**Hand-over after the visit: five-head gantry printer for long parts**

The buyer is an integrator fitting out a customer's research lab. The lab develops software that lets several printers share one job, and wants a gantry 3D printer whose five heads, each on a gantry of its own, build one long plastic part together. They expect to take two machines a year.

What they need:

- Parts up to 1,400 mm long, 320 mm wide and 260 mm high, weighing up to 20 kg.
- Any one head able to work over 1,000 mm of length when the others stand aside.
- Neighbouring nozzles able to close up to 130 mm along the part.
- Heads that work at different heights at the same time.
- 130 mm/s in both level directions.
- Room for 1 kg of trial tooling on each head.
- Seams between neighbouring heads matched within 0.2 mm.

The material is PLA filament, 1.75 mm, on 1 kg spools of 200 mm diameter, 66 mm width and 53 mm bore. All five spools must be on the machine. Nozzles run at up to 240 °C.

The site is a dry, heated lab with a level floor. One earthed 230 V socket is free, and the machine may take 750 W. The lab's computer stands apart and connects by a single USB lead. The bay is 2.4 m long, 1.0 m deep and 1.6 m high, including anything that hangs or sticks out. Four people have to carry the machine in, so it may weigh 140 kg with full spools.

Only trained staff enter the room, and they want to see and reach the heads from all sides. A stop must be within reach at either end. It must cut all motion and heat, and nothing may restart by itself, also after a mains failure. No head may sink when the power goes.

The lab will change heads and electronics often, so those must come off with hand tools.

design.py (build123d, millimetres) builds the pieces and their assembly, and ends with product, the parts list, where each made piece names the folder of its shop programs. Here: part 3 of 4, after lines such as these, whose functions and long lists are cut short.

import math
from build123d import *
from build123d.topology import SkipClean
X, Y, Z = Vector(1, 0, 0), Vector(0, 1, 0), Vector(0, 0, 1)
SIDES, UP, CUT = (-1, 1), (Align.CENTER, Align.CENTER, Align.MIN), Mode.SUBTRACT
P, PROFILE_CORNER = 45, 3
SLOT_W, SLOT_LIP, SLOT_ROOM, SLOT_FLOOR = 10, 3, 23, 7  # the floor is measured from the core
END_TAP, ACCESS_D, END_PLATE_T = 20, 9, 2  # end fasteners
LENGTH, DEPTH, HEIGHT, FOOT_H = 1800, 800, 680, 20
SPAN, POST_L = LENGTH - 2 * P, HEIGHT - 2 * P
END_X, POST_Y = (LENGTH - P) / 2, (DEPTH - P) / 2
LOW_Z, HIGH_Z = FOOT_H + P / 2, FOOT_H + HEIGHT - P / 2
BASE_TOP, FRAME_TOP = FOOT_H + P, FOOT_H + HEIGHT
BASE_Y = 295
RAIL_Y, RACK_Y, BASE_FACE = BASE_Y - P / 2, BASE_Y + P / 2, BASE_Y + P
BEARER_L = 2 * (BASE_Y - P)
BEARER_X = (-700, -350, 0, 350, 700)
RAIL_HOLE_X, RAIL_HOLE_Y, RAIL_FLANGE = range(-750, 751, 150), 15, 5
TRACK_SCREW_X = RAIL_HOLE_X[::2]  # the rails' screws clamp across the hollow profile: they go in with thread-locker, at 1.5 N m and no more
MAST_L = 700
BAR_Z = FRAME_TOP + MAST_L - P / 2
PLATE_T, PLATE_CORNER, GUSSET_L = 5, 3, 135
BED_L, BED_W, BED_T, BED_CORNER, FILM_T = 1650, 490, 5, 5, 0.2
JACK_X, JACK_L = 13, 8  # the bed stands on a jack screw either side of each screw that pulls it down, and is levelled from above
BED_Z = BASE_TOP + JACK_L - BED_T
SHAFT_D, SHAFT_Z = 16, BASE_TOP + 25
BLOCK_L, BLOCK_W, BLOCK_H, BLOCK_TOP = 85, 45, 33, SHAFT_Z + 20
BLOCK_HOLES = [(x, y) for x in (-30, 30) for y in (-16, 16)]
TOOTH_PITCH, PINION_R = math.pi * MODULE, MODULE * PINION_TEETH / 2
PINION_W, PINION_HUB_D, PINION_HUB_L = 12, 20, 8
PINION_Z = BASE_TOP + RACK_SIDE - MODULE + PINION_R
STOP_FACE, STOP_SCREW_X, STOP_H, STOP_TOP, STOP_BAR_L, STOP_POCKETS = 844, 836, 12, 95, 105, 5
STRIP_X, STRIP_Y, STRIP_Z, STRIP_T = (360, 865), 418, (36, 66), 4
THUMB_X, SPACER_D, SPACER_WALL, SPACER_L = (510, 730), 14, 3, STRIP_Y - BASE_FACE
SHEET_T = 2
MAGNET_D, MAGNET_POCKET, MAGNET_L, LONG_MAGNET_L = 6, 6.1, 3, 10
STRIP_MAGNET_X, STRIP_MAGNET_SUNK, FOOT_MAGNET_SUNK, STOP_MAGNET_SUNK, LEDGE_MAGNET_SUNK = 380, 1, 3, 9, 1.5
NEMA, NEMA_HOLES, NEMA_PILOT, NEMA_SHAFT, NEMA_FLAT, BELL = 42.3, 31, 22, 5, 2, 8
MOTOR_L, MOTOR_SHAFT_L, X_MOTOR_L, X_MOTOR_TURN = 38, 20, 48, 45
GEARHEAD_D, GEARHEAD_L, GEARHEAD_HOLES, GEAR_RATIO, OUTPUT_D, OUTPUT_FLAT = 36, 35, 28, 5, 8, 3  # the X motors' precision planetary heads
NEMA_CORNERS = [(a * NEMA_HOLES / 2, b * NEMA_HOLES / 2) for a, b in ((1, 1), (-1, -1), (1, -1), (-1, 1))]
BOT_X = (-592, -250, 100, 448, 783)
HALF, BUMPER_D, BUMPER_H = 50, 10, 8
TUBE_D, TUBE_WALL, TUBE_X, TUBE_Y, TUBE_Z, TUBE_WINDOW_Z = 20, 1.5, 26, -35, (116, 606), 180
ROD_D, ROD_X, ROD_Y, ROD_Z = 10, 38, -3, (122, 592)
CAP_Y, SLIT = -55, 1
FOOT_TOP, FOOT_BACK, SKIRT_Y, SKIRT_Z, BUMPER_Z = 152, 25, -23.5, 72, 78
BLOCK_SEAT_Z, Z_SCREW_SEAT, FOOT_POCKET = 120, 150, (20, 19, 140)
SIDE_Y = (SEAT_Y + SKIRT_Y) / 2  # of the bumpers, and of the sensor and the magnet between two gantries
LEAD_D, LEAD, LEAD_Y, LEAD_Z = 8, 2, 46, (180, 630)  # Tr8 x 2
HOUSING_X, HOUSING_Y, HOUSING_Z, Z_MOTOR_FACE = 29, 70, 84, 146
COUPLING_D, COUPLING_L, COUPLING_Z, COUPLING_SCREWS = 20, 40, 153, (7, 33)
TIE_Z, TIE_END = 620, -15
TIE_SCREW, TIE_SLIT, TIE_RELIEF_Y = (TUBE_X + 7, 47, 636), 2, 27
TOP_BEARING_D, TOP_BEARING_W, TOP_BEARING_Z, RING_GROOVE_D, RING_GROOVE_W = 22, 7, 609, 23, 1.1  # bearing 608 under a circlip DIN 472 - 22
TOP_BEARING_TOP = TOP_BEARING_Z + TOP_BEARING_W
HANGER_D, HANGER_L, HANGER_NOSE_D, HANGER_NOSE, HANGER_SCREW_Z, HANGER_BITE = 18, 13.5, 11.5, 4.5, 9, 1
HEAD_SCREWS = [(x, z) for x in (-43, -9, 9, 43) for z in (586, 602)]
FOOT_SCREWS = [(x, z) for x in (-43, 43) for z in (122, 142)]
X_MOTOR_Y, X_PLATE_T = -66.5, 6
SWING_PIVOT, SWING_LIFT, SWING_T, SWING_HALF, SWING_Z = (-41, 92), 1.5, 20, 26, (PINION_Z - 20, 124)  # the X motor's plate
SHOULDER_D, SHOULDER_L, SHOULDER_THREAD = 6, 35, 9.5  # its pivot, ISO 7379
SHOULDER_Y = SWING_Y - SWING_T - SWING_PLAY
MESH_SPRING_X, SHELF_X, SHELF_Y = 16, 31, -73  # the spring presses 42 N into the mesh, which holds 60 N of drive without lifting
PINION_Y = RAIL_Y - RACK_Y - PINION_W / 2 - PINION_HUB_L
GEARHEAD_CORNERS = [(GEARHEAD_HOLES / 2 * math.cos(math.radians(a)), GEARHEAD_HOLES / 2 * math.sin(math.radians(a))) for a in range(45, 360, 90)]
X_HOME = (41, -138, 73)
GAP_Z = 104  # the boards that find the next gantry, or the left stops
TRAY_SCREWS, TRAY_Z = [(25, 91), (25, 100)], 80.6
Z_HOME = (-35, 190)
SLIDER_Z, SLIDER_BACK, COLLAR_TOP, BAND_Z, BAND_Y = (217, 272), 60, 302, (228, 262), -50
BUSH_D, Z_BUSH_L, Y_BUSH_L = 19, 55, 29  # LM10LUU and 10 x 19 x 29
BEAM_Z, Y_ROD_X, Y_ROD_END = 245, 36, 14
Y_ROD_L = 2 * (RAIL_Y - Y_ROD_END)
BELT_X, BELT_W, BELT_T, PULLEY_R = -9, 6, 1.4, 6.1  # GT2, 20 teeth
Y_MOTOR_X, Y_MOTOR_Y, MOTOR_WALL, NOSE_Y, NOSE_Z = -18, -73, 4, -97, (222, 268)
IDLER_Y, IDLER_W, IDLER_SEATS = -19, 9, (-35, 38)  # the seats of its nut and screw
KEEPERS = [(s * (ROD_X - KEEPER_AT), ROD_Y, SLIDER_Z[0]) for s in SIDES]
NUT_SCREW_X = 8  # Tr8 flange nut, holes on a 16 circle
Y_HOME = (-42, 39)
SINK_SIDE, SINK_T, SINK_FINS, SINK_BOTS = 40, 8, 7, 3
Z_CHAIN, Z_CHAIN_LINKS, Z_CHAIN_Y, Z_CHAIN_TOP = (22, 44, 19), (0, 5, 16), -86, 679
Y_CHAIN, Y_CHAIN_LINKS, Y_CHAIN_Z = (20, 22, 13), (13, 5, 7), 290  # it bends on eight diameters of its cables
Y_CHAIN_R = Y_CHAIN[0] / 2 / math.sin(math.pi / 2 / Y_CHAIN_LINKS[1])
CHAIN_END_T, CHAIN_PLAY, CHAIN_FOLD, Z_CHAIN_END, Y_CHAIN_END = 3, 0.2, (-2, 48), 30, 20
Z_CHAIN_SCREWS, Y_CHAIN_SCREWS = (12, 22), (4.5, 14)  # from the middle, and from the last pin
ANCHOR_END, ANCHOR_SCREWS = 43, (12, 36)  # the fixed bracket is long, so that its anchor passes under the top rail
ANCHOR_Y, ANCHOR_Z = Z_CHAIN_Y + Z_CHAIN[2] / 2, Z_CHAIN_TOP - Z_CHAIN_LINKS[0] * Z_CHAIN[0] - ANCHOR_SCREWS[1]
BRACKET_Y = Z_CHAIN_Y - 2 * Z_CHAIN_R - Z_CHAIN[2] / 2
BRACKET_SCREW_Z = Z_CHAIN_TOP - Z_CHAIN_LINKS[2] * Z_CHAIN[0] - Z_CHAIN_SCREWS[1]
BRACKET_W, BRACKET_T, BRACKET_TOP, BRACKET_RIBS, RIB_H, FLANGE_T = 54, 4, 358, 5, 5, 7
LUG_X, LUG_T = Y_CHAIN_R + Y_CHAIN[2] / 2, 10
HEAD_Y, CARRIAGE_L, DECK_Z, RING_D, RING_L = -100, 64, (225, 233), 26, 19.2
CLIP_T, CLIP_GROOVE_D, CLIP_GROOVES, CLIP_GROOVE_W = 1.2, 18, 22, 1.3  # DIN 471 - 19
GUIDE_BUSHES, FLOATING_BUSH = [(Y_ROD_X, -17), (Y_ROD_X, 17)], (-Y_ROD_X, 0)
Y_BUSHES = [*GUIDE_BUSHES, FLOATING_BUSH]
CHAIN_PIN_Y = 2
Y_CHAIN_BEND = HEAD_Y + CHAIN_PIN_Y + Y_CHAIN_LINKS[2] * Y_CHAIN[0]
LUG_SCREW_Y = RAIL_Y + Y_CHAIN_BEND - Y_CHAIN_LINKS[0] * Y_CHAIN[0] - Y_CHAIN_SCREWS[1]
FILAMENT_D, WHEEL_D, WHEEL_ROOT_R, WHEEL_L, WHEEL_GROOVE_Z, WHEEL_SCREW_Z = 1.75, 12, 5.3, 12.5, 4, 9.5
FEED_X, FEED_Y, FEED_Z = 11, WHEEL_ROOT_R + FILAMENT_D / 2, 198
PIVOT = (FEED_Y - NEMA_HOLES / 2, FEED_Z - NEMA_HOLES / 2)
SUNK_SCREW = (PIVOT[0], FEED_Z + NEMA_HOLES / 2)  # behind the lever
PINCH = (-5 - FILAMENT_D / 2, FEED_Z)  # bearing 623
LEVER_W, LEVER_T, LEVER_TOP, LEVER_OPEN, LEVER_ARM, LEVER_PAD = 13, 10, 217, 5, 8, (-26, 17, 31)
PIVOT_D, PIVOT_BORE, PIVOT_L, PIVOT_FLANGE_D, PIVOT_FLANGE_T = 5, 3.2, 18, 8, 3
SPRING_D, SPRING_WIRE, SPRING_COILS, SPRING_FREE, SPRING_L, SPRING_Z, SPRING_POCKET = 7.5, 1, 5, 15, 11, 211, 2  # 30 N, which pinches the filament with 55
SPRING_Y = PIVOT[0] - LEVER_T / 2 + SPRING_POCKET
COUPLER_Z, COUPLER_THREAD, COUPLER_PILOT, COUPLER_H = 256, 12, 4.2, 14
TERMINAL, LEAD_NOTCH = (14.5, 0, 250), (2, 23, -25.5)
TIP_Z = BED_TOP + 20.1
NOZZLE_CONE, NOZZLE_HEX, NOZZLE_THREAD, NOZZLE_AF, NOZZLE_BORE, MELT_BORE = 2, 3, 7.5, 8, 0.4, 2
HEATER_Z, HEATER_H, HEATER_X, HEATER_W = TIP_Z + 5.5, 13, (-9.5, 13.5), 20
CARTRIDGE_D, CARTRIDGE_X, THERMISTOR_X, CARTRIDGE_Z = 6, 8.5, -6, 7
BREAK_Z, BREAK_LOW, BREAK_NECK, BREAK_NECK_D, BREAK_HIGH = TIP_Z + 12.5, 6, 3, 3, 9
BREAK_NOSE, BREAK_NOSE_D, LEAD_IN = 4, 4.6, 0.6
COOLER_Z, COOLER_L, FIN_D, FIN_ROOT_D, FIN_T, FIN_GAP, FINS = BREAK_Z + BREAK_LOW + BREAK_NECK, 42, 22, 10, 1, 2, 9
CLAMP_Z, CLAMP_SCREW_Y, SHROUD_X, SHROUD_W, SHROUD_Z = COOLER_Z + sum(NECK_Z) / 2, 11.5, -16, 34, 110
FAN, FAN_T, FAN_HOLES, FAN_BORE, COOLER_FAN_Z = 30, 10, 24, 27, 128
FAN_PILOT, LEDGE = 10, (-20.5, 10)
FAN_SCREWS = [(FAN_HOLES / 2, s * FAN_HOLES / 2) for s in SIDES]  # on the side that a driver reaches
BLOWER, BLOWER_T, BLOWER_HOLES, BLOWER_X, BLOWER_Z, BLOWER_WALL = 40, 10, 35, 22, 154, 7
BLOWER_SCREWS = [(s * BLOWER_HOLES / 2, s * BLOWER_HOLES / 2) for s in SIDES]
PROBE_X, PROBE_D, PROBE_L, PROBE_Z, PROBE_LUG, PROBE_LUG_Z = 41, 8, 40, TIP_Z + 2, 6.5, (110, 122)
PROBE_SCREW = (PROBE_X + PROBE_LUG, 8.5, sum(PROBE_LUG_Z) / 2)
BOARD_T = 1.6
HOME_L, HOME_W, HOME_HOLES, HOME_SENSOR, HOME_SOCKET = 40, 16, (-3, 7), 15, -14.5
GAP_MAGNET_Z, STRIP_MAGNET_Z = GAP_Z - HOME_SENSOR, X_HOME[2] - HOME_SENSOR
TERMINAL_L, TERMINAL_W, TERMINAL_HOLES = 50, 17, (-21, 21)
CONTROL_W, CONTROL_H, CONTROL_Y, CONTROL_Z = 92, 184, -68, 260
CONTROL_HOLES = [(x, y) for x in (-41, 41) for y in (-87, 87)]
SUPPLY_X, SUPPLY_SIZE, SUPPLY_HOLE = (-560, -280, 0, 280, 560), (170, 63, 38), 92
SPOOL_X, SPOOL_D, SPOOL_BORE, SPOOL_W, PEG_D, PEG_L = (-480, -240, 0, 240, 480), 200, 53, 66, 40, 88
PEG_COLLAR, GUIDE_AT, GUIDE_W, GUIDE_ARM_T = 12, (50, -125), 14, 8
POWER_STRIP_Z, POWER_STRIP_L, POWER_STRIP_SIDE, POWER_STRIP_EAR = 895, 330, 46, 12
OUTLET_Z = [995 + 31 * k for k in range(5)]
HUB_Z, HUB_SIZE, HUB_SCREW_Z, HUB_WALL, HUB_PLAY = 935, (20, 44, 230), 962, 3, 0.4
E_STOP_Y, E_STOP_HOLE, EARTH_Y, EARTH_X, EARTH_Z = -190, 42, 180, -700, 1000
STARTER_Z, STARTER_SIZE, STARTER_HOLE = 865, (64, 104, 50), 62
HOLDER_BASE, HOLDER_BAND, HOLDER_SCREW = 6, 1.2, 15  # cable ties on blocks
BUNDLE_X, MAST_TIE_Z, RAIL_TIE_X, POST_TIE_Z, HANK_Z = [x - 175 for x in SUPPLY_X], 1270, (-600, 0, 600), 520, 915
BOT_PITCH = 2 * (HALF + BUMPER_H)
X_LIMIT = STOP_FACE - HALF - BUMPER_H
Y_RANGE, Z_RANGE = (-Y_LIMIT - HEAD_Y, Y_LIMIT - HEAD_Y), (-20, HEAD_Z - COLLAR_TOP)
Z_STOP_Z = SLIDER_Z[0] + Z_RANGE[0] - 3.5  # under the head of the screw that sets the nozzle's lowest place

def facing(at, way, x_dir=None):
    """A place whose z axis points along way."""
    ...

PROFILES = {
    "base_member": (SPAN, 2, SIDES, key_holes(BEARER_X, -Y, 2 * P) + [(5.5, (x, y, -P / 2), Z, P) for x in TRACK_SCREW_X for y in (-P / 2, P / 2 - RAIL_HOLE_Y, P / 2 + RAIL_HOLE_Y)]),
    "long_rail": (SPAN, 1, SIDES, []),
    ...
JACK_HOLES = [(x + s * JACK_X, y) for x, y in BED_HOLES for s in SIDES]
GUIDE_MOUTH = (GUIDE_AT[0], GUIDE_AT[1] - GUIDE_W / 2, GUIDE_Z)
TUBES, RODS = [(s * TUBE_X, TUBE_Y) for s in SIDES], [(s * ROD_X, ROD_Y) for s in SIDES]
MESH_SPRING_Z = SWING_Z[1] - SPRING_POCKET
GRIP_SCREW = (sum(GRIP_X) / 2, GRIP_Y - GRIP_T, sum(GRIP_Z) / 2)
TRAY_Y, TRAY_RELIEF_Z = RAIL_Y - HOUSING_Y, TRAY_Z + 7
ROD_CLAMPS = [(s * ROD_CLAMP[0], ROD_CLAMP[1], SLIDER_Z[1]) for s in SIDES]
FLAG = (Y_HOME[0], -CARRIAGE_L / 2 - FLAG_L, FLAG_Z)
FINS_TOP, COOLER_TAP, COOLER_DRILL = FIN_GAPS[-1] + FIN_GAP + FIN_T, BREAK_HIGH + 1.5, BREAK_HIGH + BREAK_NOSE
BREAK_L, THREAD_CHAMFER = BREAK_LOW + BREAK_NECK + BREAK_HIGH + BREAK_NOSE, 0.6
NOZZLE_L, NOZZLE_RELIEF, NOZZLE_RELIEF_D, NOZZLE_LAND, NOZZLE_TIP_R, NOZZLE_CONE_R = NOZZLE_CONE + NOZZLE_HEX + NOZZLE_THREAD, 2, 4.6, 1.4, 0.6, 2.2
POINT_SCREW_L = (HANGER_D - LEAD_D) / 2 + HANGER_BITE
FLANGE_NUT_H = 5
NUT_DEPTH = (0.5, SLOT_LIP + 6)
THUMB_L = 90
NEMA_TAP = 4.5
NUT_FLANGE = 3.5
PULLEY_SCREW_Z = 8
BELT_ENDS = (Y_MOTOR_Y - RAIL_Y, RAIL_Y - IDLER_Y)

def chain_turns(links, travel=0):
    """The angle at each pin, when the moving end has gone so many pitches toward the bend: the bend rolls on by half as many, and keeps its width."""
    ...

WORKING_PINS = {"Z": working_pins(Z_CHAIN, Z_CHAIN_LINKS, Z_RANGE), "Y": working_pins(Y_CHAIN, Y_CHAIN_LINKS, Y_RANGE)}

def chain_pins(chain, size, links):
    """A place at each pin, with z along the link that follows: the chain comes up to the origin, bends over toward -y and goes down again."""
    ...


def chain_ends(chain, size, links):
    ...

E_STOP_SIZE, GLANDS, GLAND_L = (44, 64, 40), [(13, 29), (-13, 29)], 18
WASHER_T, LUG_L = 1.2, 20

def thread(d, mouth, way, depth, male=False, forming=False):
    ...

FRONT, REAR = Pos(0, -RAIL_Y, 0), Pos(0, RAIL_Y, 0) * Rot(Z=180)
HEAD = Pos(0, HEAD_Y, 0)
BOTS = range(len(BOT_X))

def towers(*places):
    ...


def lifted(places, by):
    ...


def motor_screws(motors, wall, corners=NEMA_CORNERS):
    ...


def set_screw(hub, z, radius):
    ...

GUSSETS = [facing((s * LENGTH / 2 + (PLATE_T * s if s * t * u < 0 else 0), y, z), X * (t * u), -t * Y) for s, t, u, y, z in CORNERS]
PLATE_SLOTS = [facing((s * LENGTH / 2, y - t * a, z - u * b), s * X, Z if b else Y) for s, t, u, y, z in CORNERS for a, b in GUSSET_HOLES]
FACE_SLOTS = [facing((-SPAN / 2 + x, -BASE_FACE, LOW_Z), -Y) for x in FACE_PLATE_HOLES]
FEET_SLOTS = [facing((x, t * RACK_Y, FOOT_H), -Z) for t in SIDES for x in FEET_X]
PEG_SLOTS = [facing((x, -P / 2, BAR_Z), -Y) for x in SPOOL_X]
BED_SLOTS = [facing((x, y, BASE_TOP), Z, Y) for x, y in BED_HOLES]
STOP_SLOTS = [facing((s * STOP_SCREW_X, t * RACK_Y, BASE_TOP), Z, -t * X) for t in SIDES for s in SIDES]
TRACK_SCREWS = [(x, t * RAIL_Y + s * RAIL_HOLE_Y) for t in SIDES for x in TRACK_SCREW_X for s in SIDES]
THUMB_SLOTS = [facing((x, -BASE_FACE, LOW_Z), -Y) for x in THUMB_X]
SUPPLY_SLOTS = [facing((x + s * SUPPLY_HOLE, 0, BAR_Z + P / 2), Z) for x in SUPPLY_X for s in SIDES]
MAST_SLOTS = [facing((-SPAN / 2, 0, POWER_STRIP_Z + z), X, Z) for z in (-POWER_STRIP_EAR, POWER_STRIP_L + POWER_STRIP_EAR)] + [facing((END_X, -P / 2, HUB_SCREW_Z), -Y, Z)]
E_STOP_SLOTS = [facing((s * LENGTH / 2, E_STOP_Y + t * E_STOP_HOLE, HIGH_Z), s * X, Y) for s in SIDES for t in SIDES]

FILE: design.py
E_STOPS = [facing((s * LENGTH / 2, E_STOP_Y, HIGH_Z), s * X, -s * Z) for s in SIDES]
HUB = Pos(LENGTH / 2 + HUB_WALL + HUB_PLAY, -P / 2 + HUB_PLAY, HUB_Z + HUB_WALL)
STARTER = facing((-LENGTH / 2, 0, STARTER_Z), -X, -Y)
STARTER_SLOTS = [facing((-LENGTH / 2, 0, STARTER_Z + s * STARTER_HOLE), -X, Z) for s in SIDES]
# An earth screw on each profile that carries mains: left mast, overhead bar, left cross member, rear top rail, right cross member
EARTH = [facing((-END_X, P / 2, EARTH_Z), Y, -Z), facing((EARTH_X - 90, P / 2, BAR_Z), Y, -X), facing((-LENGTH / 2, EARTH_Y, HIGH_Z), -X, -Y),
         facing((EARTH_X, BASE_FACE, HIGH_Z), Y, -X), facing((LENGTH / 2, EARTH_Y, HIGH_Z), X, Y)]
INLET_PLUG = facing((180 - END_X, DEPTH / 2 + 90, 12), -X)
BUNDLE_TIES = [facing((x, P / 2, BAR_Z), Y) for x in BUNDLE_X] + [facing((END_X, P / 2, MAST_TIE_Z), Y, Z)]
CORD_TIES = [facing((x, BASE_FACE, HIGH_Z), Y) for x in RAIL_TIE_X] + [facing((-END_X, DEPTH / 2, POST_TIE_Z), Y, Z)]
HANK_TIE = facing((-END_X, -P / 2, HANK_Z), -Y, Z)
HOLDER_SLOTS = [at * Pos(HOLDER_SCREW, 0, 0) for at in (*BUNDLE_TIES, *CORD_TIES, HANK_TIE)]
GLIDERS = [facing((x, 0, BAR_Z - P / 2), -Z) for x in (-690, -380, -55, 300, 760)]  # each carries a gantry's cords along the bar

# End fasteners, by the profile that they screw into: z points away from its end, x along the slot
END_FASTENERS = {
    **{f"Bed bearer-{k + 1}": [facing((x, t * BEARER_L / 2, LOW_Z), t * Y) for t in SIDES] for k, x in enumerate(BEARER_X)},
    **{f"Base member-{k + 1}": [facing((s * SPAN / 2, t * y, LOW_Z), s * X) for s in SIDES for y in (RAIL_Y, RACK_Y)] for k, t in enumerate(SIDES)},
    **{f"Long rail-{k + 1}": [facing((s * SPAN / 2, y, z), s * X, slot) for s in SIDES] for k, (y, z, slot) in enumerate(((-RACK_Y, HIGH_Z, Y), (RACK_Y, HIGH_Z, Y), (0, BAR_Z, Z)))},
    **{f"Mast-{k + 1}": [facing((s * END_X, 0, FRAME_TOP), -Z, Y)] for k, s in enumerate(SIDES)},
}
END_SLOTS = [at for ends in END_FASTENERS.values() for at in ends]

ON_FRAME = {
    "Base member": [Pos(0, -BASE_Y, LOW_Z), Pos(0, BASE_Y, LOW_Z) * Rot(Z=180)],
    "Bed bearer": [Pos(x, 0, LOW_Z) * Rot(Z=90) for x in BEARER_X],
    "Lower cross member": [Pos(s * END_X, 0, LOW_Z) * Rot(Z=s * 90) for s in SIDES],
    "Upper cross member": [Pos(s * END_X, 0, HIGH_Z) * Rot(Z=s * 90) for s in SIDES],
    "Post": [Pos(s * END_X, t * POST_Y, BASE_TOP + POST_L / 2) * Rot(Y=90) for s in SIDES for t in SIDES],
    "Long rail": [Pos(0, -RACK_Y, HIGH_Z), Pos(0, RACK_Y, HIGH_Z), Pos(0, 0, BAR_Z)],
    "Mast": [Pos(s * END_X, 0, FRAME_TOP + MAST_L / 2) * Rot(Z=s * 90) * Rot(Y=-90) for s in SIDES],
    "End plate": lifted(END_SLOTS, SLOT_LIP),
    "End screw": lifted(END_SLOTS, SLOT_LIP + END_PLATE_T),
    "Joining plate": GUSSETS,
    "Face plate": [facing((-SPAN / 2, -BASE_FACE, LOW_Z), -Y)],
    "Plate nut": PLATE_SLOTS,
    "Plate screw": lifted(PLATE_SLOTS, PLATE_T),
    "Face nut": FACE_SLOTS,
    "Face screw": lifted(FACE_SLOTS, PLATE_T),
    "End cap": [facing((s * END_X, t * DEPTH / 2, z), t * Y) for t in SIDES for s in SIDES for z in (LOW_Z, HIGH_Z)] + [Pos(s * END_X, 0, FRAME_TOP + MAST_L) for s in SIDES],
    "Foot nut": FEET_SLOTS,
    "Foot plate": FEET_SLOTS,
    "Rubber foot": [Pos(at.position) for at in FEET_SLOTS],
    "Rail": [Pos(0, t * RAIL_Y, BASE_TOP) for t in SIDES],
    "Rack": [Pos(0, t * RACK_Y, BASE_TOP) for t in SIDES],
    "Track screw": [Pos(x, y, BASE_TOP + RAIL_FLANGE) for x, y in TRACK_SCREWS],
    "Track nut": [facing((x, y, FOOT_H), -Z) for x, y in TRACK_SCREWS],
    "Rack screw": [facing((x, t * RACK_Y, LOW_Z - SLOT_FLOOR), -Z) for t in SIDES for x in TRACK_SCREW_X],
    "Bed": [Pos(0, 0, BED_Z)],
    "Bed film": [Pos(0, 0, BED_Z + BED_T)],
    "Bed nut": BED_SLOTS,
    "Bed screw": lifted(BED_SLOTS, JACK_L - 0.1),
    "Jack screw": [Pos(x, y, BASE_TOP + JACK_L) for x, y in JACK_HOLES],
    "Left stop": STOP_SLOTS[::3],
    "Right stop": STOP_SLOTS[1:2],
    "Rear stop": STOP_SLOTS[2:3],
    "Stop magnet": [facing((-STOP_FACE - STOP_MAGNET_SUNK, t * (RAIL_Y - SIDE_Y), GAP_MAGNET_Z), X) for t in SIDES],
    "Stop nut": STOP_SLOTS,
    "Stop screw": lifted(STOP_SLOTS, 7),
    "Home strip": [facing((0, -STRIP_Y, 0), -Y)],
    "Strip magnet": [facing((STRIP_MAGNET_X, -STRIP_Y - STRIP_MAGNET_SUNK, STRIP_MAGNET_Z), Y)],
    "Strip spacer": THUMB_SLOTS,
    "Thumb nut": THUMB_SLOTS,
    "Thumb screw": lifted(THUMB_SLOTS, SPACER_L + STRIP_T),
    "Spool peg": PEG_SLOTS,
    "Peg nut": PEG_SLOTS,
    "Peg washer": lifted(PEG_SLOTS, PLATE_T),
    "Peg screw": lifted(PEG_SLOTS, PLATE_T + WASHER_T),
    "Spool coupler": [at * facing(GUIDE_MOUTH, -Y) for at in PEG_SLOTS],
    "Spool": [at * Pos(0, (PEG_D - SPOOL_BORE) / 2, PEG_COLLAR + 1) for at in PEG_SLOTS],
    "Supply": [Pos(x, 0, BAR_Z + P / 2) for x in SUPPLY_X],
    "Supply nut": SUPPLY_SLOTS,
    "Supply screw": lifted(SUPPLY_SLOTS, 3),
    "Power strip": [Pos(-SPAN / 2, 0, POWER_STRIP_Z)],
    "Mains plug": [facing((-SPAN / 2 + POWER_STRIP_SIDE, 0, z), X) for z in OUTLET_Z],
    "Hub bracket": [Pos(END_X, -P / 2, HUB_SCREW_Z)],
    "Hub": [HUB],
    "Mast nut": MAST_SLOTS,
    "Power strip screw": lifted(MAST_SLOTS[:2], 3),
    "Hub screw": lifted(MAST_SLOTS[2:], PLATE_T),
    "Stop station": E_STOPS,
    "Stop button": lifted(E_STOPS, E_STOP_SIZE[2]),
    "Station nut": E_STOP_SLOTS,
    "Station screw": lifted(E_STOP_SLOTS, 3),
    "Starter": [STARTER],
    "Start button": lifted([STARTER], STARTER_SIZE[2]),
    "Starter nut": STARTER_SLOTS,
    "Starter screw": lifted(STARTER_SLOTS, 3),
    "Bundle tie": BUNDLE_TIES,
    "Cord tie": CORD_TIES,
    "Hank tie": [HANK_TIE],
    "Holder nut": HOLDER_SLOTS,
    "Holder screw": lifted(HOLDER_SLOTS, 3),
    "Glider": GLIDERS,
    "Earth nut": EARTH,
    "Earth lock washer": EARTH,
    "Earth lug": lifted(EARTH, WASHER_T),
    "Earth screw": lifted(EARTH, 2 * WASHER_T),
    "Inlet plug": [INLET_PLUG],
}

GEARHEADS = towers(facing((0, X_MOTOR_Y, PINION_Z), Y, Z))
X_MOTORS = [at * Pos(0, 0, -GEARHEAD_L) * Rot(Z=-X_MOTOR_TURN) for at in GEARHEADS]  # the rear drive steps with the front one, and keeps the portal square
PINIONS = towers(facing((0, PINION_Y, PINION_Z), Y, -Z))
SWING_PIVOTS = towers(facing((SWING_PIVOT[0], SHOULDER_Y, SWING_PIVOT[1]), -Y))
MESH_SPRINGS = towers(Pos(MESH_SPRING_X, X_MOTOR_Y, MESH_SPRING_Z))
Z_ROTORS = towers(Pos(0, LEAD_Y, Z_MOTOR_FACE))
Z_MOTORS = [at * Rot(Z=180) for at in Z_ROTORS]
COLLARS = towers(facing((0, LEAD_Y, TOP_BEARING_Z), -Z, Y), facing((0, LEAD_Y, TOP_BEARING_TOP), Z, Y))
COUPLINGS = towers(Pos(0, LEAD_Y, COUPLING_Z))
Y_MOTOR = FRONT * facing((Y_MOTOR_X, Y_MOTOR_Y, BEAM_Z), X, Z)
Y_ROTOR = Y_MOTOR * Rot(Z=180)
PULLEY = Y_ROTOR * Pos(0, 0, BELT_X - Y_MOTOR_X)
IDLER = facing((BELT_X, BELT_ENDS[1], BEAM_Z), X)
FEED_MOTOR = HEAD * facing((FEED_X, FEED_Y, FEED_Z), -X, -Y)
FEED_ROTOR = FEED_MOTOR * Rot(Z=180)
FEED_WHEEL = HEAD * facing((-WHEEL_GROOVE_Z, FEED_Y, FEED_Z), X, Y)
COOLER_FAN = HEAD * facing((SHROUD_X, 0, COOLER_FAN_Z), -X, Z)
PRINT_BLOWER = HEAD * facing((BLOWER_X, 0, BLOWER_Z), X)
TERMINAL_BOARD = HEAD * facing(TERMINAL, Z, Y)
GAP_BOARDS = [facing((-HALF, t * (RAIL_Y - SIDE_Y), GAP_Z), -X, -Z) for t in SIDES]
X_BOARD = FRONT * facing(X_HOME, -Y, -Z)
Y_BOARD = FRONT * facing((*Y_HOME, SLIDER_Z[1]), Z, Y)
Z_BOARD = Pos(*Z_HOME, TRAY_Z + SHEET_T)
CONTROLLER = REAR * facing((0, CONTROL_Y, CONTROL_Z), -Y)
Z_CHAIN_AT = FRONT * Pos(0, Z_CHAIN_Y, Z_CHAIN_TOP)
Y_CHAIN_AT = facing((Y_CHAIN_R, Y_CHAIN_BEND, Y_CHAIN_Z), Y, Z)
Z_CHAIN_ENDS, Y_CHAIN_ENDS = chain_ends(Z_CHAIN_AT, Z_CHAIN, Z_CHAIN_LINKS), chain_ends(Y_CHAIN_AT, Y_CHAIN, Y_CHAIN_LINKS)
Z_KEEPERS = towers(*[facing(at, -Z) for at in KEEPERS])
BLOCK_SEATS = towers(*[Pos(x, y, BLOCK_SEAT_Z) for x, y in BLOCK_HOLES])


def board_screws(board):
    return [board * Pos(u, 0, BOARD_T) for u in HOME_HOLES]

# What each gantry has, by the link that carries it
ON_LINK = {
    "portal": {
        "Rail block": towers(Pos(0, 0, SHAFT_Z)),
        "Foot": towers(Pos()),
        "Block washer": BLOCK_SEATS,
        "Block screw": lifted(BLOCK_SEATS, 1),
        "Z stop screw": towers(Pos(0, ROD_Y, Z_STOP_Z)),
        "Bumper": towers(*[facing((s * HALF, SIDE_Y, BUMPER_Z), -s * X) for s in SIDES]),
        "Gap board": GAP_BOARDS,
        "Gap screw": [at for board in GAP_BOARDS for at in board_screws(board)],
        "Foot magnet": [facing((HALF - FOOT_MAGNET_SUNK, t * (RAIL_Y - SIDE_Y), GAP_MAGNET_Z), X) for t in SIDES],
        "Z motor bells": Z_MOTORS,
        "Z motor stator": Z_MOTORS,
        "Z motor screw": motor_screws(Z_MOTORS, Z_SCREW_SEAT - Z_MOTOR_FACE),
        "Z rod": towers(*[Pos(x, y, ROD_Z[0]) for x, y in RODS]),
        "Tower tube": towers(*[Pos(x, y, TUBE_Z[0]) for x, y in TUBES]),
        "Grommet": [FRONT * facing((x, y - TUBE_D / 2, TUBE_WINDOW_Z), -Y) for x, y in TUBES],
        "Motor mount": [FRONT],
        "Shoulder screw": SWING_PIVOTS,
        "Mesh spring": MESH_SPRINGS,
        "X home board": [X_BOARD],
        "X home screw": board_screws(X_BOARD),
        "Board carrier": [REAR],
        "Foot cap screw": towers(*[facing((x, CAP_Y, z), -Y) for x, z in FOOT_SCREWS]),
        "Controller": [CONTROLLER],
        "Controller screw": [CONTROLLER * Pos(x, y, BOARD_T) for x, y in CONTROL_HOLES],
        "Cord grip": [REAR],
        "Grip screw": [REAR * facing(GRIP_SCREW, -Y)],
        "Sensor tray": [Pos(0, TRAY_Y, 0)],
        "Tray screw": [REAR * facing((x, HOUSING_Y + SHEET_T, z), Y) for x, z in TRAY_SCREWS],
        "Z home board": [Z_BOARD],
        "Z home screw": board_screws(Z_BOARD),
        "Head block": towers(Pos()),
        "Tie": [facing((s * TUBE_X, 0, TIE_Z), Y) for s in SIDES],
        "Tie screw": towers(*[facing((s * TIE_SCREW[0], *TIE_SCREW[1:]), s * X) for s in SIDES]),
        "Top bearing outer": towers(Pos(0, LEAD_Y, TOP_BEARING_Z)),
        "Bearing circlip": towers(facing((0, LEAD_Y, TOP_BEARING_TOP), Z, Y)),
        "Front cap": [FRONT],
        "Rear cap": [REAR],
        "Head cap screw": towers(*[facing((x, CAP_Y, z), -Y) for x, z in HEAD_SCREWS]),
        "Z chain fixed end": Z_CHAIN_ENDS[:1],
        "Anchor screw": [FRONT * facing((s * ANCHOR_SCREWS[0], ANCHOR_Y - CHAIN_END_T, ANCHOR_Z), -Y) for s in SIDES],
    },
    "swing": {
        "Motor plate": towers(Pos()),
        "Gearhead": GEARHEADS,
        "X motor bells": X_MOTORS,
        "X motor stator": X_MOTORS,
        "X motor cover": lifted(X_MOTORS, -X_MOTOR_L),
        "X motor screw": motor_screws(GEARHEADS, X_PLATE_T, GEARHEAD_CORNERS),
    },
    "x rotor": {"X motor rotor": X_MOTORS},
    "pinion": {
        "Output shaft": lifted(PINIONS, X_MOTOR_Y - PINION_Y),
        "Pinion": PINIONS,
        "Pinion screw": [set_screw(at, PINION_HUB_L / 2, OUTPUT_FLAT + 6) for at in PINIONS],
    },
    "screw": {
        "Z motor rotor": Z_ROTORS,
        "Coupling": COUPLINGS,
        "Shaft screw": [set_screw(at, COUPLING_SCREWS[0], NEMA_FLAT + 8) for at in COUPLINGS],
        "Lead set screw": [set_screw(at, COUPLING_SCREWS[1], LEAD_D / 2 + 6) for at in COUPLINGS],
        "Lead screw": towers(Pos(0, LEAD_Y, LEAD_Z[0])),
        "Top bearing inner": towers(Pos(0, LEAD_Y, TOP_BEARING_Z)),
        "Collar": COLLARS,
        "Collar screw": [set_screw(at, HANGER_SCREW_Z, HANGER_D / 2) for at in COLLARS],
    },
    "beam": {
        "Front slider": [FRONT],
        "Rear slider": [REAR],
        "Z bushing": towers(*[Pos(x, y, SLIDER_Z[0]) for x, y in RODS]),
        "Z keeper": Z_KEEPERS,
        "Z keeper screw": lifted(Z_KEEPERS, WASHER_T),
        "Y rod": [facing((s * Y_ROD_X, -Y_ROD_L / 2, BEAM_Z), Y) for s in SIDES],
        "Rod clamp screw": [REAR * Pos(at) for at in ROD_CLAMPS],
        "Lead nut": towers(Pos(0, LEAD_Y, SLIDER_Z[1])),
        "Lead nut screw": towers(*[Pos(0, LEAD_Y + s * NUT_SCREW_X, SLIDER_Z[1] + NUT_FLANGE) for s in SIDES]),
        "Y motor bells": [Y_MOTOR],
        "Y motor stator": [Y_MOTOR],
        "Y motor washer": motor_screws([Y_MOTOR], MOTOR_WALL),
        "Y motor screw": motor_screws([Y_MOTOR], MOTOR_WALL + 0.5),
        "Idler hub": lifted([IDLER], -IDLER_W / 2),
        "Idler nut": [REAR * facing((IDLER_SEATS[0], IDLER_Y, BEAM_Z), -X, Z)],
        "Idler screw": [REAR * facing((IDLER_SEATS[1], IDLER_Y, BEAM_Z), X)],
        "Belt": [Pos(BELT_X, 0, BEAM_Z)],
        "Chain bracket": [FRONT],
        "Bracket screw": [FRONT * facing((0, NOSE_Y - FLANGE_T, BEAM_Z), -Y)],
        "Z chain screw": [FRONT * facing((s * Z_CHAIN_SCREWS[0], BRACKET_Y - BRACKET_T - RIB_H, BRACKET_SCREW_Z), -Y) for s in SIDES],
        "Z chain nut": [FRONT * facing((s * Z_CHAIN_SCREWS[0], BRACKET_Y + CHAIN_END_T, BRACKET_SCREW_Z), Y, Z) for s in SIDES],
        "Y home board": [Y_BOARD],
        "Y home screw": board_screws(Y_BOARD),
        "Z chain moving end": Z_CHAIN_ENDS[1:],
        "Y chain fixed end": Y_CHAIN_ENDS[:1],
        "Lug screw": [FRONT * facing((LUG_X - CHAIN_END_T, LUG_SCREW_Y, Y_CHAIN_Z + s * Y_CHAIN_SCREWS[0]), -X) for s in SIDES],
    },
    "y rotor": {
        "Y motor rotor": [Y_ROTOR],
        "Pulley": [PULLEY],
        "Pulley screw": [set_screw(PULLEY, PULLEY_SCREW_Z, NEMA_FLAT + 6)],
    },
    "idler": {"Idler wheel": [IDLER]},
    "head": {
        "Carriage": [HEAD],
        "Y bushing": [HEAD * facing((x, y - Y_BUSH_L / 2, BEAM_Z), Y) for x, y in Y_BUSHES],
        "Circlip": [HEAD * facing((x, y + s * (CLIP_GROOVES - CLIP_GROOVE_W) / 2, BEAM_Z), Y, Z) for x, y in Y_BUSHES for s in SIDES],
        "Head magnet": [HEAD * Pos(FLAG), HEAD * Pos(*LEDGE, SHROUD_Z + LEDGE_MAGNET_SUNK - MAGNET_L)],
        "Feed motor bells": [FEED_MOTOR],
        "Feed motor stator": [FEED_MOTOR],
        "Feed motor screw": [HEAD * facing((FEED_X - MOTOR_WALL, FEED_Y + NEMA_HOLES / 2, FEED_Z + s * NEMA_HOLES / 2), -X) for s in SIDES],
        "Sunk screw": [HEAD * facing((FEED_X - MOTOR_WALL, *SUNK_SCREW), -X)],
        "Pivot bush": [HEAD * facing((FEED_X, *PIVOT), -X)],
        "Pivot screw": [HEAD * facing((FEED_X - PIVOT_L - PIVOT_FLANGE_T, *PIVOT), -X)],
        "Spring": [HEAD * facing((0, SPRING_Y, SPRING_Z), -Y)],
        "Cooler": [HEAD * Pos(0, 0, COOLER_Z)],
        "Heat break": [HEAD * Pos(0, 0, BREAK_Z)],
        "Heater block": [HEAD * Pos(0, 0, HEATER_Z)],
        "Nozzle": [HEAD * Pos(0, 0, TIP_Z)],
        "Heater cartridge": [HEAD * facing((CARTRIDGE_X, -HEATER_W / 2, HEATER_Z + CARTRIDGE_Z), Y)],
        "Cartridge screw": [HEAD * facing((CARTRIDGE_X, 0, HEATER_Z), -Z)],
        "Thermistor": [HEAD * facing((THERMISTOR_X, -HEATER_W / 2, HEATER_Z + CARTRIDGE_Z), -Y)],
        "Shroud": [HEAD],
        "Shroud screw": [HEAD * facing((SHROUD_X, s * CLAMP_SCREW_Y, CLAMP_Z), -X) for s in SIDES],
        "Fan": [COOLER_FAN],
        "Fan screw": [COOLER_FAN * Pos(x, y, FAN_T) for x, y in FAN_SCREWS],
        "Blower": [PRINT_BLOWER],
        "Blower screw": [PRINT_BLOWER * Pos(x, y, BLOWER_T) for x, y in BLOWER_SCREWS],
        "Probe": [HEAD * Pos(PROBE_X, 0, PROBE_Z)],
        "Probe screw": [HEAD * facing(PROBE_SCREW, X)],
        "Tube coupler": [HEAD * Pos(0, 0, COUPLER_Z)],
        "Filament": [HEAD * Pos(0, 0, TIP_Z + NOZZLE_LAND - 0.07)],
        "Head terminal": [TERMINAL_BOARD],
        "Terminal screw": [TERMINAL_BOARD * Pos(u, 0, BOARD_T) for u in TERMINAL_HOLES],
        "Y chain moving end": Y_CHAIN_ENDS[1:],
        "Post screw": [HEAD * facing((CHAIN_END_T - LUG_X, CHAIN_PIN_Y - Y_CHAIN_SCREWS[1], Y_CHAIN_Z + s * Y_CHAIN_SCREWS[0]), X) for s in SIDES],
    },
    "feed": {
        "Feed motor rotor": [FEED_ROTOR],
        "Feed wheel": [FEED_WHEEL],
        "Wheel screw": [set_screw(FEED_WHEEL, WHEEL_SCREW_Z, NEMA_FLAT + 4)],
    },
    "lever": {
        "Lever": [HEAD],
        "Pinch screw": [HEAD * facing((-LEVER_W / 2, *PINCH), -X)],
        "Pinch bearing inner": [HEAD * facing((-2, *PINCH), X)],
    },
    "pinch": {"Pinch bearing outer": [HEAD * facing((-2, *PINCH), X)]},
}
ENDS, AT_BOTH_ENDS = ("front", "rear"), ("swing", "x rotor", "pinion", "screw")  # the links that each tower has
CHAIN_PINS = {"Z": chain_pins(Z_CHAIN_AT, Z_CHAIN, Z_CHAIN_LINKS), "Y": chain_pins(Y_CHAIN_AT, Y_CHAIN, Y_CHAIN_LINKS)}
ON_BOT = {name: places for link in ON_LINK.values() for name, places in link.items()}
ON_BOT.update({f"{axis} chain link": [pins[k] for k in WORKING_PINS[axis][:-1]] for axis, pins in CHAIN_PINS.items()})
MOTOR_SINKS = [Pos(x, 0, 0) * FRONT * facing((Y_MOTOR_X - MOTOR_L, Y_MOTOR_Y, BEAM_Z), -X, Y) for x in BOT_X[:SINK_BOTS]]


def in_mesh(x):
    """Turns a pinion so that it meshes with the rack at x."""
    axis = Pos(0, 0, PINION_Z)
    return axis * Rot(Y=math.degrees(x % TOOTH_PITCH / PINION_R)) * axis.inverse()


def places(name):
    if name in ON_FRAME:
        return ON_FRAME[name]
    return [Pos(x, 0, 0) * (in_mesh(x) if name in ON_LINK["pinion"] else Pos()) * at for x in BOT_X for at in ON_BOT[name]]


def copies(name, piece):
    return [at * piece for at in places(name)]


# The gantries' metric screws and set screws go in with thread-locker, except in the hot end and in lock nuts
SCREWS = {
    "ISO7380 M8x20": ["End screw"],
    "ISO7380 M8x16": ["Plate screw", "Face screw"],
    "ISO4762 M5x80": ["Idler screw"],
    "ISO4762 M5x60": ["Track screw"],
    "ISO4762 M5x35": ["Rack screw"],
    "ISO4762 M5x20": ["Block screw"],
    "ISO10642 M5x16": ["Bed screw"],
    "ISO7380 M5x16": ["Stop screw", "Hub screw", "Peg screw"],
    "ISO7380 M5x12": ["Supply screw", "Power strip screw", "Station screw", "Starter screw", "Holder screw", "Earth screw"],
    "ISO4762 M3x25": ["Pivot screw"],
    "ISO4762 M3x10": ["X motor screw"],
    "ISO4762 M3x8": ["Z motor screw", "Y motor screw", "Feed motor screw"],
    "ISO10642 M3x8": ["Sunk screw"],
    "ISO7380 M3x16": ["Z chain screw"],
    "ISO4762 M2x4": ["Z home screw"],
    "ISO4026 M6x8": ["Jack screw"],
    "ISO4026 M4x8": ["Shaft screw"],
    "ISO4026 M4x6": ["Lead set screw", "Pinion screw"],
    "ISO4026 M3x6": ["Pulley screw"],
    "ISO4026 M3x4": ["Wheel screw", "Cartridge screw"],
    "TAPPING 4.2x38": ["Foot cap screw", "Head cap screw", "Rod clamp screw"],
    "TAPPING 4.2x19": ["Tie screw", "Bracket screw", "Grip screw", "Z stop screw"],
    "TAPPING 4.2x13": ["Z keeper screw"],
    "TAPPING 2.9x25": ["Shroud screw"],
    "TAPPING 2.9x19": ["Fan screw"],
    "TAPPING 2.9x13": ["Lead nut screw", "Pinch screw", "Controller screw", "Tray screw", "Anchor screw", "Lug screw", "Post screw", "Probe screw", "Terminal screw"],
    "TAPPING 2.2x16": ["Blower screw"],
    "TAPPING 2.2x9.5": ["X home screw", "Y home screw", "Gap screw"],
}
SLOT_NUTS = {8: ["Plate nut", "Face nut", "Foot nut"], 5: ["Peg nut", "Earth nut", "Bed nut", "Stop nut", "Thumb nut", "Supply nut", "Mast nut", "Station nut", "Starter nut", "Holder nut"]}
FILAMENT_L = COUPLER_Z + 2 - TIP_Z - NOZZLE_LAND


# ---------------------------------------------------------------- the product's lists

def of(g, *names):
    """The copies of these pieces on gantry g."""
    return [f"{name}-{g * len(ON_BOT[name]) + k + 1}" for name in names for k in range(len(ON_BOT[name]))]


def one(g, name, k=0):
    return of(g, name)[k]


def at_end(g, k, *names):
    """Those at its front tower (0) or its rear tower (1)."""
    return [copy for name in names for n in [len(ON_BOT[name]) // 2] for copy in of(g, name)[k * n:(k + 1) * n]]


def every(*names):
    return [f"{name}-{k + 1}" for name in names for k in range(len(places(name)))]


def link(name, g):
    return "frame" if name == "frame" else f"{name} {g + 1}"


def point(at, x=0, y=0, z=0):
    return (at * Pos(x, y, z)).position


def made(folder, material, finish, **more):
    return {"folder": folder, "material": material, "finish": finish, **more}


def bought(name, material, finish, grams=None, **more):
    return {"bought": name, "material": material, "finish": finish, **({"grams": grams} if grams else {}), **more}


def stepper(axis, name, grams, bells="aluminium", face=True):
    face_threads = [thread(3, (x, y, 0), -Z, NEMA_TAP) for x, y in NEMA_CORNERS] if face else []
    return {f"{axis} motor bells": bought(name, "aluminium", bells, 0.22 * grams, threads=face_threads),
            f"{axis} motor stator": bought(name, "steel", "black paint", 0.56 * grams),
            f"{axis} motor rotor": bought(name, "steel", "steel", 0.22 * grams)}


def pieces():
    extrusion, plate, black = "aluminium 6063-T6", "aluminium 6061-T6", "black plastic"
    motor, geared = "stepper motor NEMA 17 x 38, 24 V 1.5 A, 0.4 Nm", "stepper motor NEMA 17 x 48, 24 V 1.5 A, 0.44 Nm, with precision planetary gearbox 5:1, backlash 8 arcmin"
    lead, idler, station = "lead screw Tr8x2 with flange nut", "idler pulley GT2 20 teeth on ball bearings", "emergency stop switch in a box with cable glands, latching, 2 NC 230 V 16 A"
    starter = "no-volt-release starter in a box with cable glands, 230 V 16 A, with start button and terminals for remote stop switches"
    z_chain, y_chain = "cable chain 35 x 15, pitch 22, with end brackets", "cable chain 17 x 10, pitch 20, with end brackets"
    names = {
        **{name: made(name.lower().replace(" ", "_"), extrusion, "aluminium") for name in ("Base member", "Bed bearer", "Lower cross member", "Upper cross member", "Post", "Long rail", "Mast")},
        **{name: made(name.lower().replace(" ", "_"), plate, "aluminium") for name in ("Joining plate", "Face plate", "Bed", "Home strip", "Strip spacer", "Cooler", "Heater block")},
        **{name: made(name.lower().replace(" ", "_"), "PA12", black) for name in (
            "Left stop", "Spool peg", "Hub bracket", "Foot", "Motor mount", "Motor plate", "Board carrier", "Cord grip", "Head block", "Front cap", "Rear cap", "Front slider", "Rear slider", "Chain bracket", "Carriage", "Shroud", "Lever")},
        **{name: made(name.lower().replace(" ", "_"), extrusion, "black anodised") for name in ("Tower tube", "Tie", "Motor sink")},
        **{name: made("home_board", "FR4", "#a8262a plastic") for name in ("X home board", "Y home board", "Z home board", "Gap board")},
        "Head terminal": made("head_terminal", "FR4", black),
        "Foot plate": made("foot_plate", "acetal (POM)", black),
        "Rear stop": made("right_stop", "PA12", black),
        "Right stop": made("right_stop", "PA12", "#c8372a plastic"),
        "Bed film": made("bed_film", "card", "#4f7db3 plastic"),
        "Rack": made("rack", "steel C45", "blackened steel"),
        "Pinion": made("pinion", "steel C45", "blackened steel"),
        "Sensor tray": made("sensor_tray", "aluminium 5052-H32", "aluminium"),
        "Controller": made("controller", "FR4", "#a8262a plastic"),
        "Pivot bush": made("pivot_bush", "brass C360", "brass"),
        "Collar": made("collar", "brass C360", "brass"),
        **{name: made("spring", "spring steel", "steel") for name in ("Spring", "Mesh spring")},
        "Feed wheel": made("feed_wheel", "stainless steel 303", "stainless steel"),
        "Heat break": made("heat_break", "stainless steel 303", "stainless steel", threads=[thread(6, (0, 0, 0), Z, BREAK_LOW, True), thread(6, (0, 0, BREAK_L - BREAK_NOSE), -Z, BREAK_HIGH, True)]),
        "Nozzle": made("nozzle", "brass C360", "brass", threads=[thread(6, (0, 0, NOZZLE_L), -Z, NOZZLE_THREAD - NOZZLE_RELIEF, True)]),
        **{name: {"bought": size, "finish": "zinc steel"} for size, users in SCREWS.items() for name in users},
        **{name: bought(f"slot nut 10 M{d} with spring ball, ridged to cut through anodising", "steel", "zinc steel", threads=[thread(d, (0, 0, -NUT_DEPTH[0]), -Z, NUT_DEPTH[1] - NUT_DEPTH[0])]) for d, users in SLOT_NUTS.items() for name in users},
        "End plate": bought("serrated end fastener plate M8 for a 10 mm slot", "steel", "zinc steel"),
        "End cap": bought("profile end cap 45 x 45", "PA6", black),
        "Rubber foot": bought("rubber foot 38 x 17 with M8 stud", "rubber", "black rubber", 32, threads=[thread(8, (0, 0, 0), Z, 10, True)]),
        "Thumb screw": bought("knurled thumb screw M5x90", "steel", "white plastic", 16, threads=[thread(5, (0, 0, -THUMB_L), Z, 20, True)]),
        "Rail": bought("supported rail SBR16 x 1710", "steel", "aluminium", 4300),
        "Track nut": bought("serrated flange nut DIN 6923 M5", "steel", "zinc steel", threads=[thread(5, (0, 0, 0), Z, FLANGE_NUT_H)]),
        "Shoulder screw": bought("shoulder screw ISO 7379 6 x 35, M5", "steel", "steel", threads=[thread(5, (0, 0, -SHOULDER_L), -Z, SHOULDER_THREAD, True, forming=True)]),
        "Collar screw": bought("cone point set screw ISO 4027 M4x6", "steel", "blackened steel", threads=[thread(4, (0, 0, 0), -Z, POINT_SCREW_L, True)]),
        "Coupling": bought("flexible slit coupling 20 x 40, bores 5 and 8", "aluminium", "aluminium",
                           threads=[thread(4, (COUPLING_D / 2, 0, z), -X, (COUPLING_D - bore) / 2) for z, bore in zip(COUPLING_SCREWS, (NEMA_SHAFT, LEAD_D))]),
        "Bearing circlip": bought("circlip DIN 472 - 22", "spring steel", "blackened steel"),
        **{name: bought("cable tie block for an M5 screw, with its tie", "PA6", black) for name in ("Bundle tie", "Cord tie", "Hank tie")},
        "Glider": bought("cable glider for a 10 mm slot, with its tie", "acetal (POM)", black),
        **{name: {"bought": f"MAGNET {MAGNET_D}x{MAGNET_L}"} for name in ("Head magnet", "Strip magnet")},
        **{name: {"bought": f"MAGNET {MAGNET_D}x{LONG_MAGNET_L}"} for name in ("Foot magnet", "Stop magnet")},
        "Rail block": bought("linear ball bearing block SBR16LUU", "aluminium", "aluminium", 290, threads=[thread(5, (x, y, BLOCK_TOP - SHAFT_Z), -Z, 12) for x, y in BLOCK_HOLES]),
        "Spool": bought("filament spool 1 kg", "PLA", "white plastic", 1200, prop=True),
        "Filament": bought("filament 1.75", "PLA", "white plastic"),
        "Supply": bought("sealed power supply 230 V to 24 V 150 W", "PC", black, 740),
        "Power strip": bought("power strip 230 V 10 A with fuse", "PC", black, 480),
        "Mains plug": bought("moulded mains plug", "PVC", black, 25),
        "Inlet plug": bought("earthed mains plug with 10 A fuse", "PVC", black, 40),
        "Hub": bought("USB 3 hub, 5 ports", "ABS", black, 160),
        **{name: bought("large washer ISO 7093 M5", "steel", "zinc steel") for name in ("Peg washer", "Z keeper")},
        "Block washer": {"bought": "ISO7089 M5"},
        "Y motor washer": {"bought": "ISO7089 M3"},
        "Circlip": bought("circlip DIN 471 - 19", "spring steel", "blackened steel"),
        "Grommet": bought("split rubber cable grommet 12", "rubber", "black rubber"),
        "Earth lock washer": bought("toothed lock washer M5, large", "steel", "zinc steel"),
        "Earth lug": bought("crimp ring lug M5 for the earth wire", "copper", "zinc steel"),
        "Stop station": bought(station, "PC", "yellow plastic", 130),
        "Stop button": bought(station, "PC", "red plastic", 20),
        "Starter": bought(starter, "PC", "#8f928a plastic", 290),
        "Start button": bought(starter, "PC", "green plastic", 10),
        "Bumper": {"bought": f"FOOT {BUMPER_D}x{BUMPER_H}"},
        **stepper("X", geared, 360, face=False), **stepper("Y", motor, 280), **stepper("Z", motor, 280, "black paint"), **stepper("Feed", motor, 280),
        "X motor cover": bought(geared, "steel", "black paint", 8),
        "Gearhead": bought(geared, "steel", "black paint", 150, threads=[thread(3, (x, y, 0), -Z, 6) for x, y in GEARHEAD_CORNERS]),
        "Output shaft": bought(geared, "steel", "steel", 45),
        "Z rod": bought("hardened ground shaft 10 h6 x 470", "steel", "chrome"),
        "Y rod": bought("hardened ground shaft 10 h6 x 517", "steel", "chrome"),
        "Z bushing": bought("linear ball bushing LM10LUU", "steel", "steel", 62),
        "Y bushing": bought("linear ball bushing LM10UU-AJ, adjustable to no play", "steel", "#b3261e paint", 30),
        "Lead screw": bought(lead, "stainless steel", "stainless steel", 140),
        "Lead nut": bought(lead, "bronze", "brass"),
        **{f"Top bearing {ring}": {"bought": "BEARING 608"} for ring in ("inner", "outer")},
        **{f"Pinch bearing {ring}": {"bought": "BEARING 623"} for ring in ("inner", "outer")},
        "Idler nut": {"bought": "ISO7040 M5"},
        "Idler hub": bought(idler, "steel", "steel"),
        "Idler wheel": bought(idler, "aluminium", "aluminium"),
        "Pulley": bought("timing pulley GT2 20 teeth, bore 5", "aluminium", "aluminium", threads=[thread(3, (8, 0, PULLEY_SCREW_Z), -X, 5.5)]),
        "Belt": bought("timing belt GT2 x 6", "rubber", "black rubber"),
        **{f"{axis} chain {part}": bought(chain, "PA6", black) for axis, chain in (("Z", z_chain), ("Y", y_chain)) for part in ("link", "fixed end", "moving end")},
        "Z chain nut": {"bought": "ISO10511 M3"},
        "Heater cartridge": bought("cartridge heater 6 x 20, 24 V 40 W", "stainless steel", "stainless steel"),
        "Thermistor": bought("thermistor 100k in an M3 stud", "brass", "brass", threads=[thread(3, (0, 0, 0), -Z, 6, True)]),
        "Fan": bought("fan 30 x 10, 24 V 1.5 W", "PBT", black, 8),
        "Blower": bought("radial blower 40 x 10, 24 V 2 W", "PBT", black, 11),
        "Probe": bought("inductive sensor 8 x 40 for all metals, range 4 mm, NPN, 24 V 10 mA", "stainless steel", "stainless steel", 9),
        **{name: bought("push-in coupler M5 for 4 mm tube", "brass", "brass", threads=[thread(5, (0, 0, 0), -Z, COUPLER_THREAD, True, forming=True)]) for name in ("Tube coupler", "Spool coupler")},
    }
    names["Cooler"]["threads"] = [thread(6, (0, 0, 0), Z, COOLER_TAP)]
    names["Heater block"]["threads"] = [thread(6, (0, 0, 0), Z, HEATER_H)]
    return names


# Each chain: the links that carry its fixed and its moving end, its pitch and its links
CHAINS = {"Z": ("portal", "beam", Z_CHAIN[0], Z_CHAIN_LINKS), "Y": ("beam", "head", Y_CHAIN[0], Y_CHAIN_LINKS)}


def chain_body(axis, k, g):
    """What chain link k moves with."""
    (fixed, moving, *_), pins = CHAINS[axis], WORKING_PINS[axis]
    return link(fixed if k < pins[0] else moving if k >= pins[-1] else f"{axis.lower()} chain link {k + 1} of", g)


def chain_hinge(axis, k, g):
    return link(f"{axis.lower()} chain pin {k + 1} of", g)


def chain_pin(axis, k, g):
    at = Pos(BOT_X[g], 0, 0) * CHAIN_PINS[axis][k]
    return {"at": list(at.position), "axis": list(point(at, 1) - at.position)}


def chain_hinges(g):
    return [{"name": chain_hinge(axis, k, g), "type": "hinge", "on": chain_body(axis, k - 1, g), "moves": chain_body(axis, k, g), **chain_pin(axis, k, g),
             "range": [fold - chain_turns(links)[k] for fold in CHAIN_FOLD], "limp": True} for axis, (*_, links) in CHAINS.items() for k in WORKING_PINS[axis][:-1]]


def chain_pose(axis, travel, g):
    _, _, pitch, links = CHAINS[axis]
    drawn, now = chain_turns(links), chain_turns(links, travel / pitch)
    return {chain_hinge(axis, k, g): round(now[k] - drawn[k], 2) for k in WORKING_PINS[axis][1:-2]}


def loops():
    return [{"between": [chain_body(axis, k - 1, g), chain_body(axis, k, g)], **chain_pin(axis, k, g)} for g in BOTS for axis in CHAINS for k in WORKING_PINS[axis][-1:]]


def bodies():
    moving = {}
    for g in BOTS:
        for name, parts in ON_LINK.items():
            if name in AT_BOTH_ENDS:
                moving.update({link(f"{end} {name}", g): at_end(g, k, *parts) for k, end in enumerate(ENDS)})
            else:
                moving[link(name, g)] = of(g, *parts)
        moving[link("beam", g)] += [f"Motor sink-{g + 1}"] * (g < SINK_BOTS)
        for axis in CHAINS:
            moving.update({chain_body(axis, k, g): [copy] for k, copy in zip(WORKING_PINS[axis], of(g, f"{axis} chain link"))})
    return {"frame": every(*ON_FRAME), **moving}


def in_slots(profile):
    """The nuts and gliders that sit in one profile's slots."""
    kind, number = profile.rsplit("-", 1)
    length, cells, *_ = PROFILES[kind.lower().replace(" ", "_")]
    back, box = places(kind)[int(number) - 1].inverse(), (length, cells * P + 1, P + 1)
    names = (*SLOT_NUTS[8], *SLOT_NUTS[5], "Glider")
    return [copy for name in names for copy, at in zip(every(name), places(name)) if all(2 * abs(v) < side for v, side in zip(point(back * at), box))]


def joins():
    caps = [f"{level} cross member-{s}" for _ in SIDES for s in (1, 2) for level in ("Lower", "Upper")] + every("Mast")
    found = [["Bed film-1", "Bed-1", "glue"], ["Hub-1", "Hub bracket-1", "rests"]]
    found += [[cap, bar, "press"] for cap, bar in zip(every("End cap"), caps)]
    found += [[spool, peg, "rests"] for spool, peg in zip(every("Spool"), every("Spool peg"))]  # it turns on the peg as it pays out
    found += [[plug, "Power strip-1", "press"] for plug in every("Mains plug")]
    found += [[magnet, holder, "glue"] for magnet, holder in zip(every("Stop magnet", "Strip magnet"), ("Left stop-1", "Rear stop-1", "Home strip-1"))]
    found += [[glider, "Long rail-3", "rests"] for glider in every("Glider")]
    for g in BOTS:
        def pairs(parts, holders, how):
            inner, outer = of(g, parts), of(g, *holders)
            return [[part, outer[k * len(outer) // len(inner)], how] for k, part in enumerate(inner)]

        sliders = ["Front slider", "Rear slider"]
        found += pairs("Bumper", ["Foot"], "glue") + pairs("Foot magnet", ["Foot"], "glue") + pairs("Head magnet", ["Carriage", "Shroud"], "glue")
        found += pairs("Z rod", ["Foot"], "press") + pairs("Z bushing", sliders, "press") + pairs("Y bushing", ["Carriage"], "press")[:len(GUIDE_BUSHES)]
        found += pairs("Tower tube", FOOT_CAPS, "clamp") + pairs("Tower tube", ["Front cap", "Rear cap"], "clamp") + pairs("Cooler", ["Shroud"], "clamp")
        found += pairs("Y rod", sliders[:1], "press") + pairs("Y rod", sliders[1:], "clamp") + pairs("Probe", ["Carriage"], "clamp")
        found += pairs("Top bearing outer", ["Head block"], "press") + [[grommet, tube, "press"] for grommet, tube in zip(of(g, "Grommet"), of(g, "Tower tube"))]
        found += [[tie, head, "clamp"] for tie in of(g, "Tie") for head in of(g, "Head block")]
        found += pairs("Filament", ["Nozzle"], "rests")  # wheel and bearing pinch it
        found += [[f"Motor sink-{g + 1}", one(g, "Y motor bells"), "glue"]] * (g < SINK_BOTS)
    return found


def x_range(g):
    """With the other gantries parked at the ends."""
    return [-X_LIMIT + g * BOT_PITCH - BOT_X[g], X_LIMIT - (len(BOT_X) - 1 - g) * BOT_PITCH - BOT_X[g]]


def joints():
    found = []
    for g, x in enumerate(BOT_X):
        def joint(name, kind, on, moves, at, axis, **more):
            return {"name": link(name, g), "type": kind, "on": link(on, g), "moves": link(moves, g), "at": list(Vector(at) + X * x), "axis": list(axis), **more}

        parked = {link("x", k): x_range(k)[k > g] for k in [*range(g), *range(len(BOT_X) - 1, g, -1)]}
        found += [
            joint("x", "slide", "frame", "portal", (0, -RAIL_Y, SHAFT_Z), X, range=x_range(g), after=parked),
            joint("z", "slide", "portal", "beam", point(FRONT, ROD_X, ROD_Y, BEAM_Z), Z, range=list(Z_RANGE)),
            joint("y", "slide", "beam", "head", (Y_ROD_X, HEAD_Y, BEAM_Z), Y, range=list(Y_RANGE)),
            joint("feed", "hinge", "head", "feed", point(FEED_MOTOR), X),
            joint("y rotor", "hinge", "beam", "y rotor", point(Y_MOTOR), X),
            joint("idler", "hinge", "beam", "idler", point(IDLER), X),
            joint("lever", "hinge", "head", "lever", point(HEAD, 0, *PIVOT), X, range=[0, LEVER_OPEN], holds_by="hand"),
            joint("pinch", "hinge", "lever", "pinch", point(HEAD, 0, *PINCH), X),
        ]
        for k, end in enumerate(ENDS):
            swing, pivot = f"{end} swing", SWING_PIVOTS[k]
            found += [
                joint(swing, "hinge", "portal", swing, point(pivot, 0, 0, -SWING_T / 2), point(pivot, 0, 0, 1) - point(pivot), range=[0, SWING_LIFT], holds_by="load"),
                joint(f"{end} pinion", "hinge", swing, f"{end} pinion", point(GEARHEADS[k]), Y),
                joint(f"{end} x rotor", "hinge", swing, f"{end} x rotor", point(X_MOTORS[k]), Y),
                joint(f"{end} screw", "hinge", "portal", f"{end} screw", point(Z_MOTORS[k]), Z),
            ]
        found += chain_hinges(g)
    return found


FOOT_CAPS = ["Motor mount", "Board carrier"]


def stops():
    found = []
    for g in BOTS:
        left, right = at_end(g, 0, "Bumper")
        found += [
            {"joint": link("x", g), "at": x_range(g)[0], "between": [left, one(g - 1, "Bumper", 1) if g else "Left stop-1"]},
            {"joint": link("x", g), "at": x_range(g)[1], "between": [right, one(g + 1, "Bumper") if g < BOTS[-1] else "Right stop-1"]},
            {"joint": link("z", g), "at": Z_RANGE[0], "between": [one(g, "Front slider"), one(g, "Z stop screw")]},
            {"joint": link("z", g), "at": Z_RANGE[1], "between": [one(g, "Front slider"), one(g, "Head block")]},
            {"joint": link("y", g), "at": Y_RANGE[0], "between": of(g, "Carriage", "Front slider")},
            {"joint": link("y", g), "at": Y_RANGE[1], "between": of(g, "Carriage", "Rear slider")},
            {"joint": link("lever", g), "at": LEVER_OPEN, "between": of(g, "Lever", "Carriage")},
            *[{"joint": link(f"{end} swing", g), "at": SWING_LIFT, "between": [one(g, "Motor plate", k), one(g, cap)]} for k, (end, cap) in enumerate(zip(ENDS, FOOT_CAPS))],
        ]
    return found

def couples():
    found = []
    for g in BOTS:
        for k, end in enumerate(ENDS):
            found += [
                {"follows": link(f"{end} pinion", g), "drive": link("x", g), "ratio": math.degrees(1 / PINION_R), "between": [one(g, "Pinion", k), f"Rack-{k + 1}"]},
                {"follows": link(f"{end} x rotor", g), "drive": link(f"{end} pinion", g), "ratio": GEAR_RATIO, "between": at_end(g, k, "X motor rotor", "Output shaft"), "unit": True},
                {"follows": link(f"{end} screw", g), "drive": link("z", g), "ratio": -360 / LEAD, "between": at_end(g, k, "Lead screw", "Lead nut"), "unit": True},
            ]
        found += [
            {"follows": link("y rotor", g), "drive": link("y", g), "ratio": math.degrees(1 / (PULLEY_R + 0.27)), "between": of(g, "Pulley", "Carriage"), "belt": one(g, "Belt")},
            {"follows": link("idler", g), "drive": link("y rotor", g), "between": of(g, "Idler wheel", "Pulley"), "belt": one(g, "Belt")},
        ]
    return found


def drives():
    found = []
    for g in BOTS:
        found += [
            {"joint": link("x", g), "by": at_end(g, 0, "X motor stator", "X motor rotor"), "rated": 120, "peak": 195, "speed": 150},  # front and rear motor, each 0.44 N m x 5 x 0.9 on a radius of 20; the front one is named for both
            {"joint": link("z", g), "by": [one(g, "Z motor stator"), one(g, "Z motor rotor")], "rated": 450, "peak": 750, "speed": 10},  # lead 2, efficiency 0.3; front and rear motor of 0.4 N m step together, and the front one is named for both
            {"joint": link("y", g), "by": of(g, "Y motor stator", "Y motor rotor"), "rated": 45, "peak": 62, "speed": 150},  # 0.4 N m on a radius of 6.4
            {"joint": link("feed", g), "by": of(g, "Feed motor stator", "Feed motor rotor"), "rated": 0.3, "peak": 0.4, "speed": 60},
        ]
    return found


def springs():
    found = []
    for g, x in enumerate(BOT_X):
        found.append({"copy": one(g, "Spring"), "from": [link("head", g), [x, HEAD_Y + SPRING_Y - SPRING_L, SPRING_Z]], "to": [link("lever", g), [x, HEAD_Y + SPRING_Y, SPRING_Z]]})
        found += [{"copy": copy, "from": [link("portal", g), list(point(at, 0, 0, SPRING_L) + X * x)], "to": [link(f"{end} swing", g), list(point(at) + X * x)]}
                  for copy, end, at in zip(of(g, "Mesh spring"), ENDS, MESH_SPRINGS)]
    return found
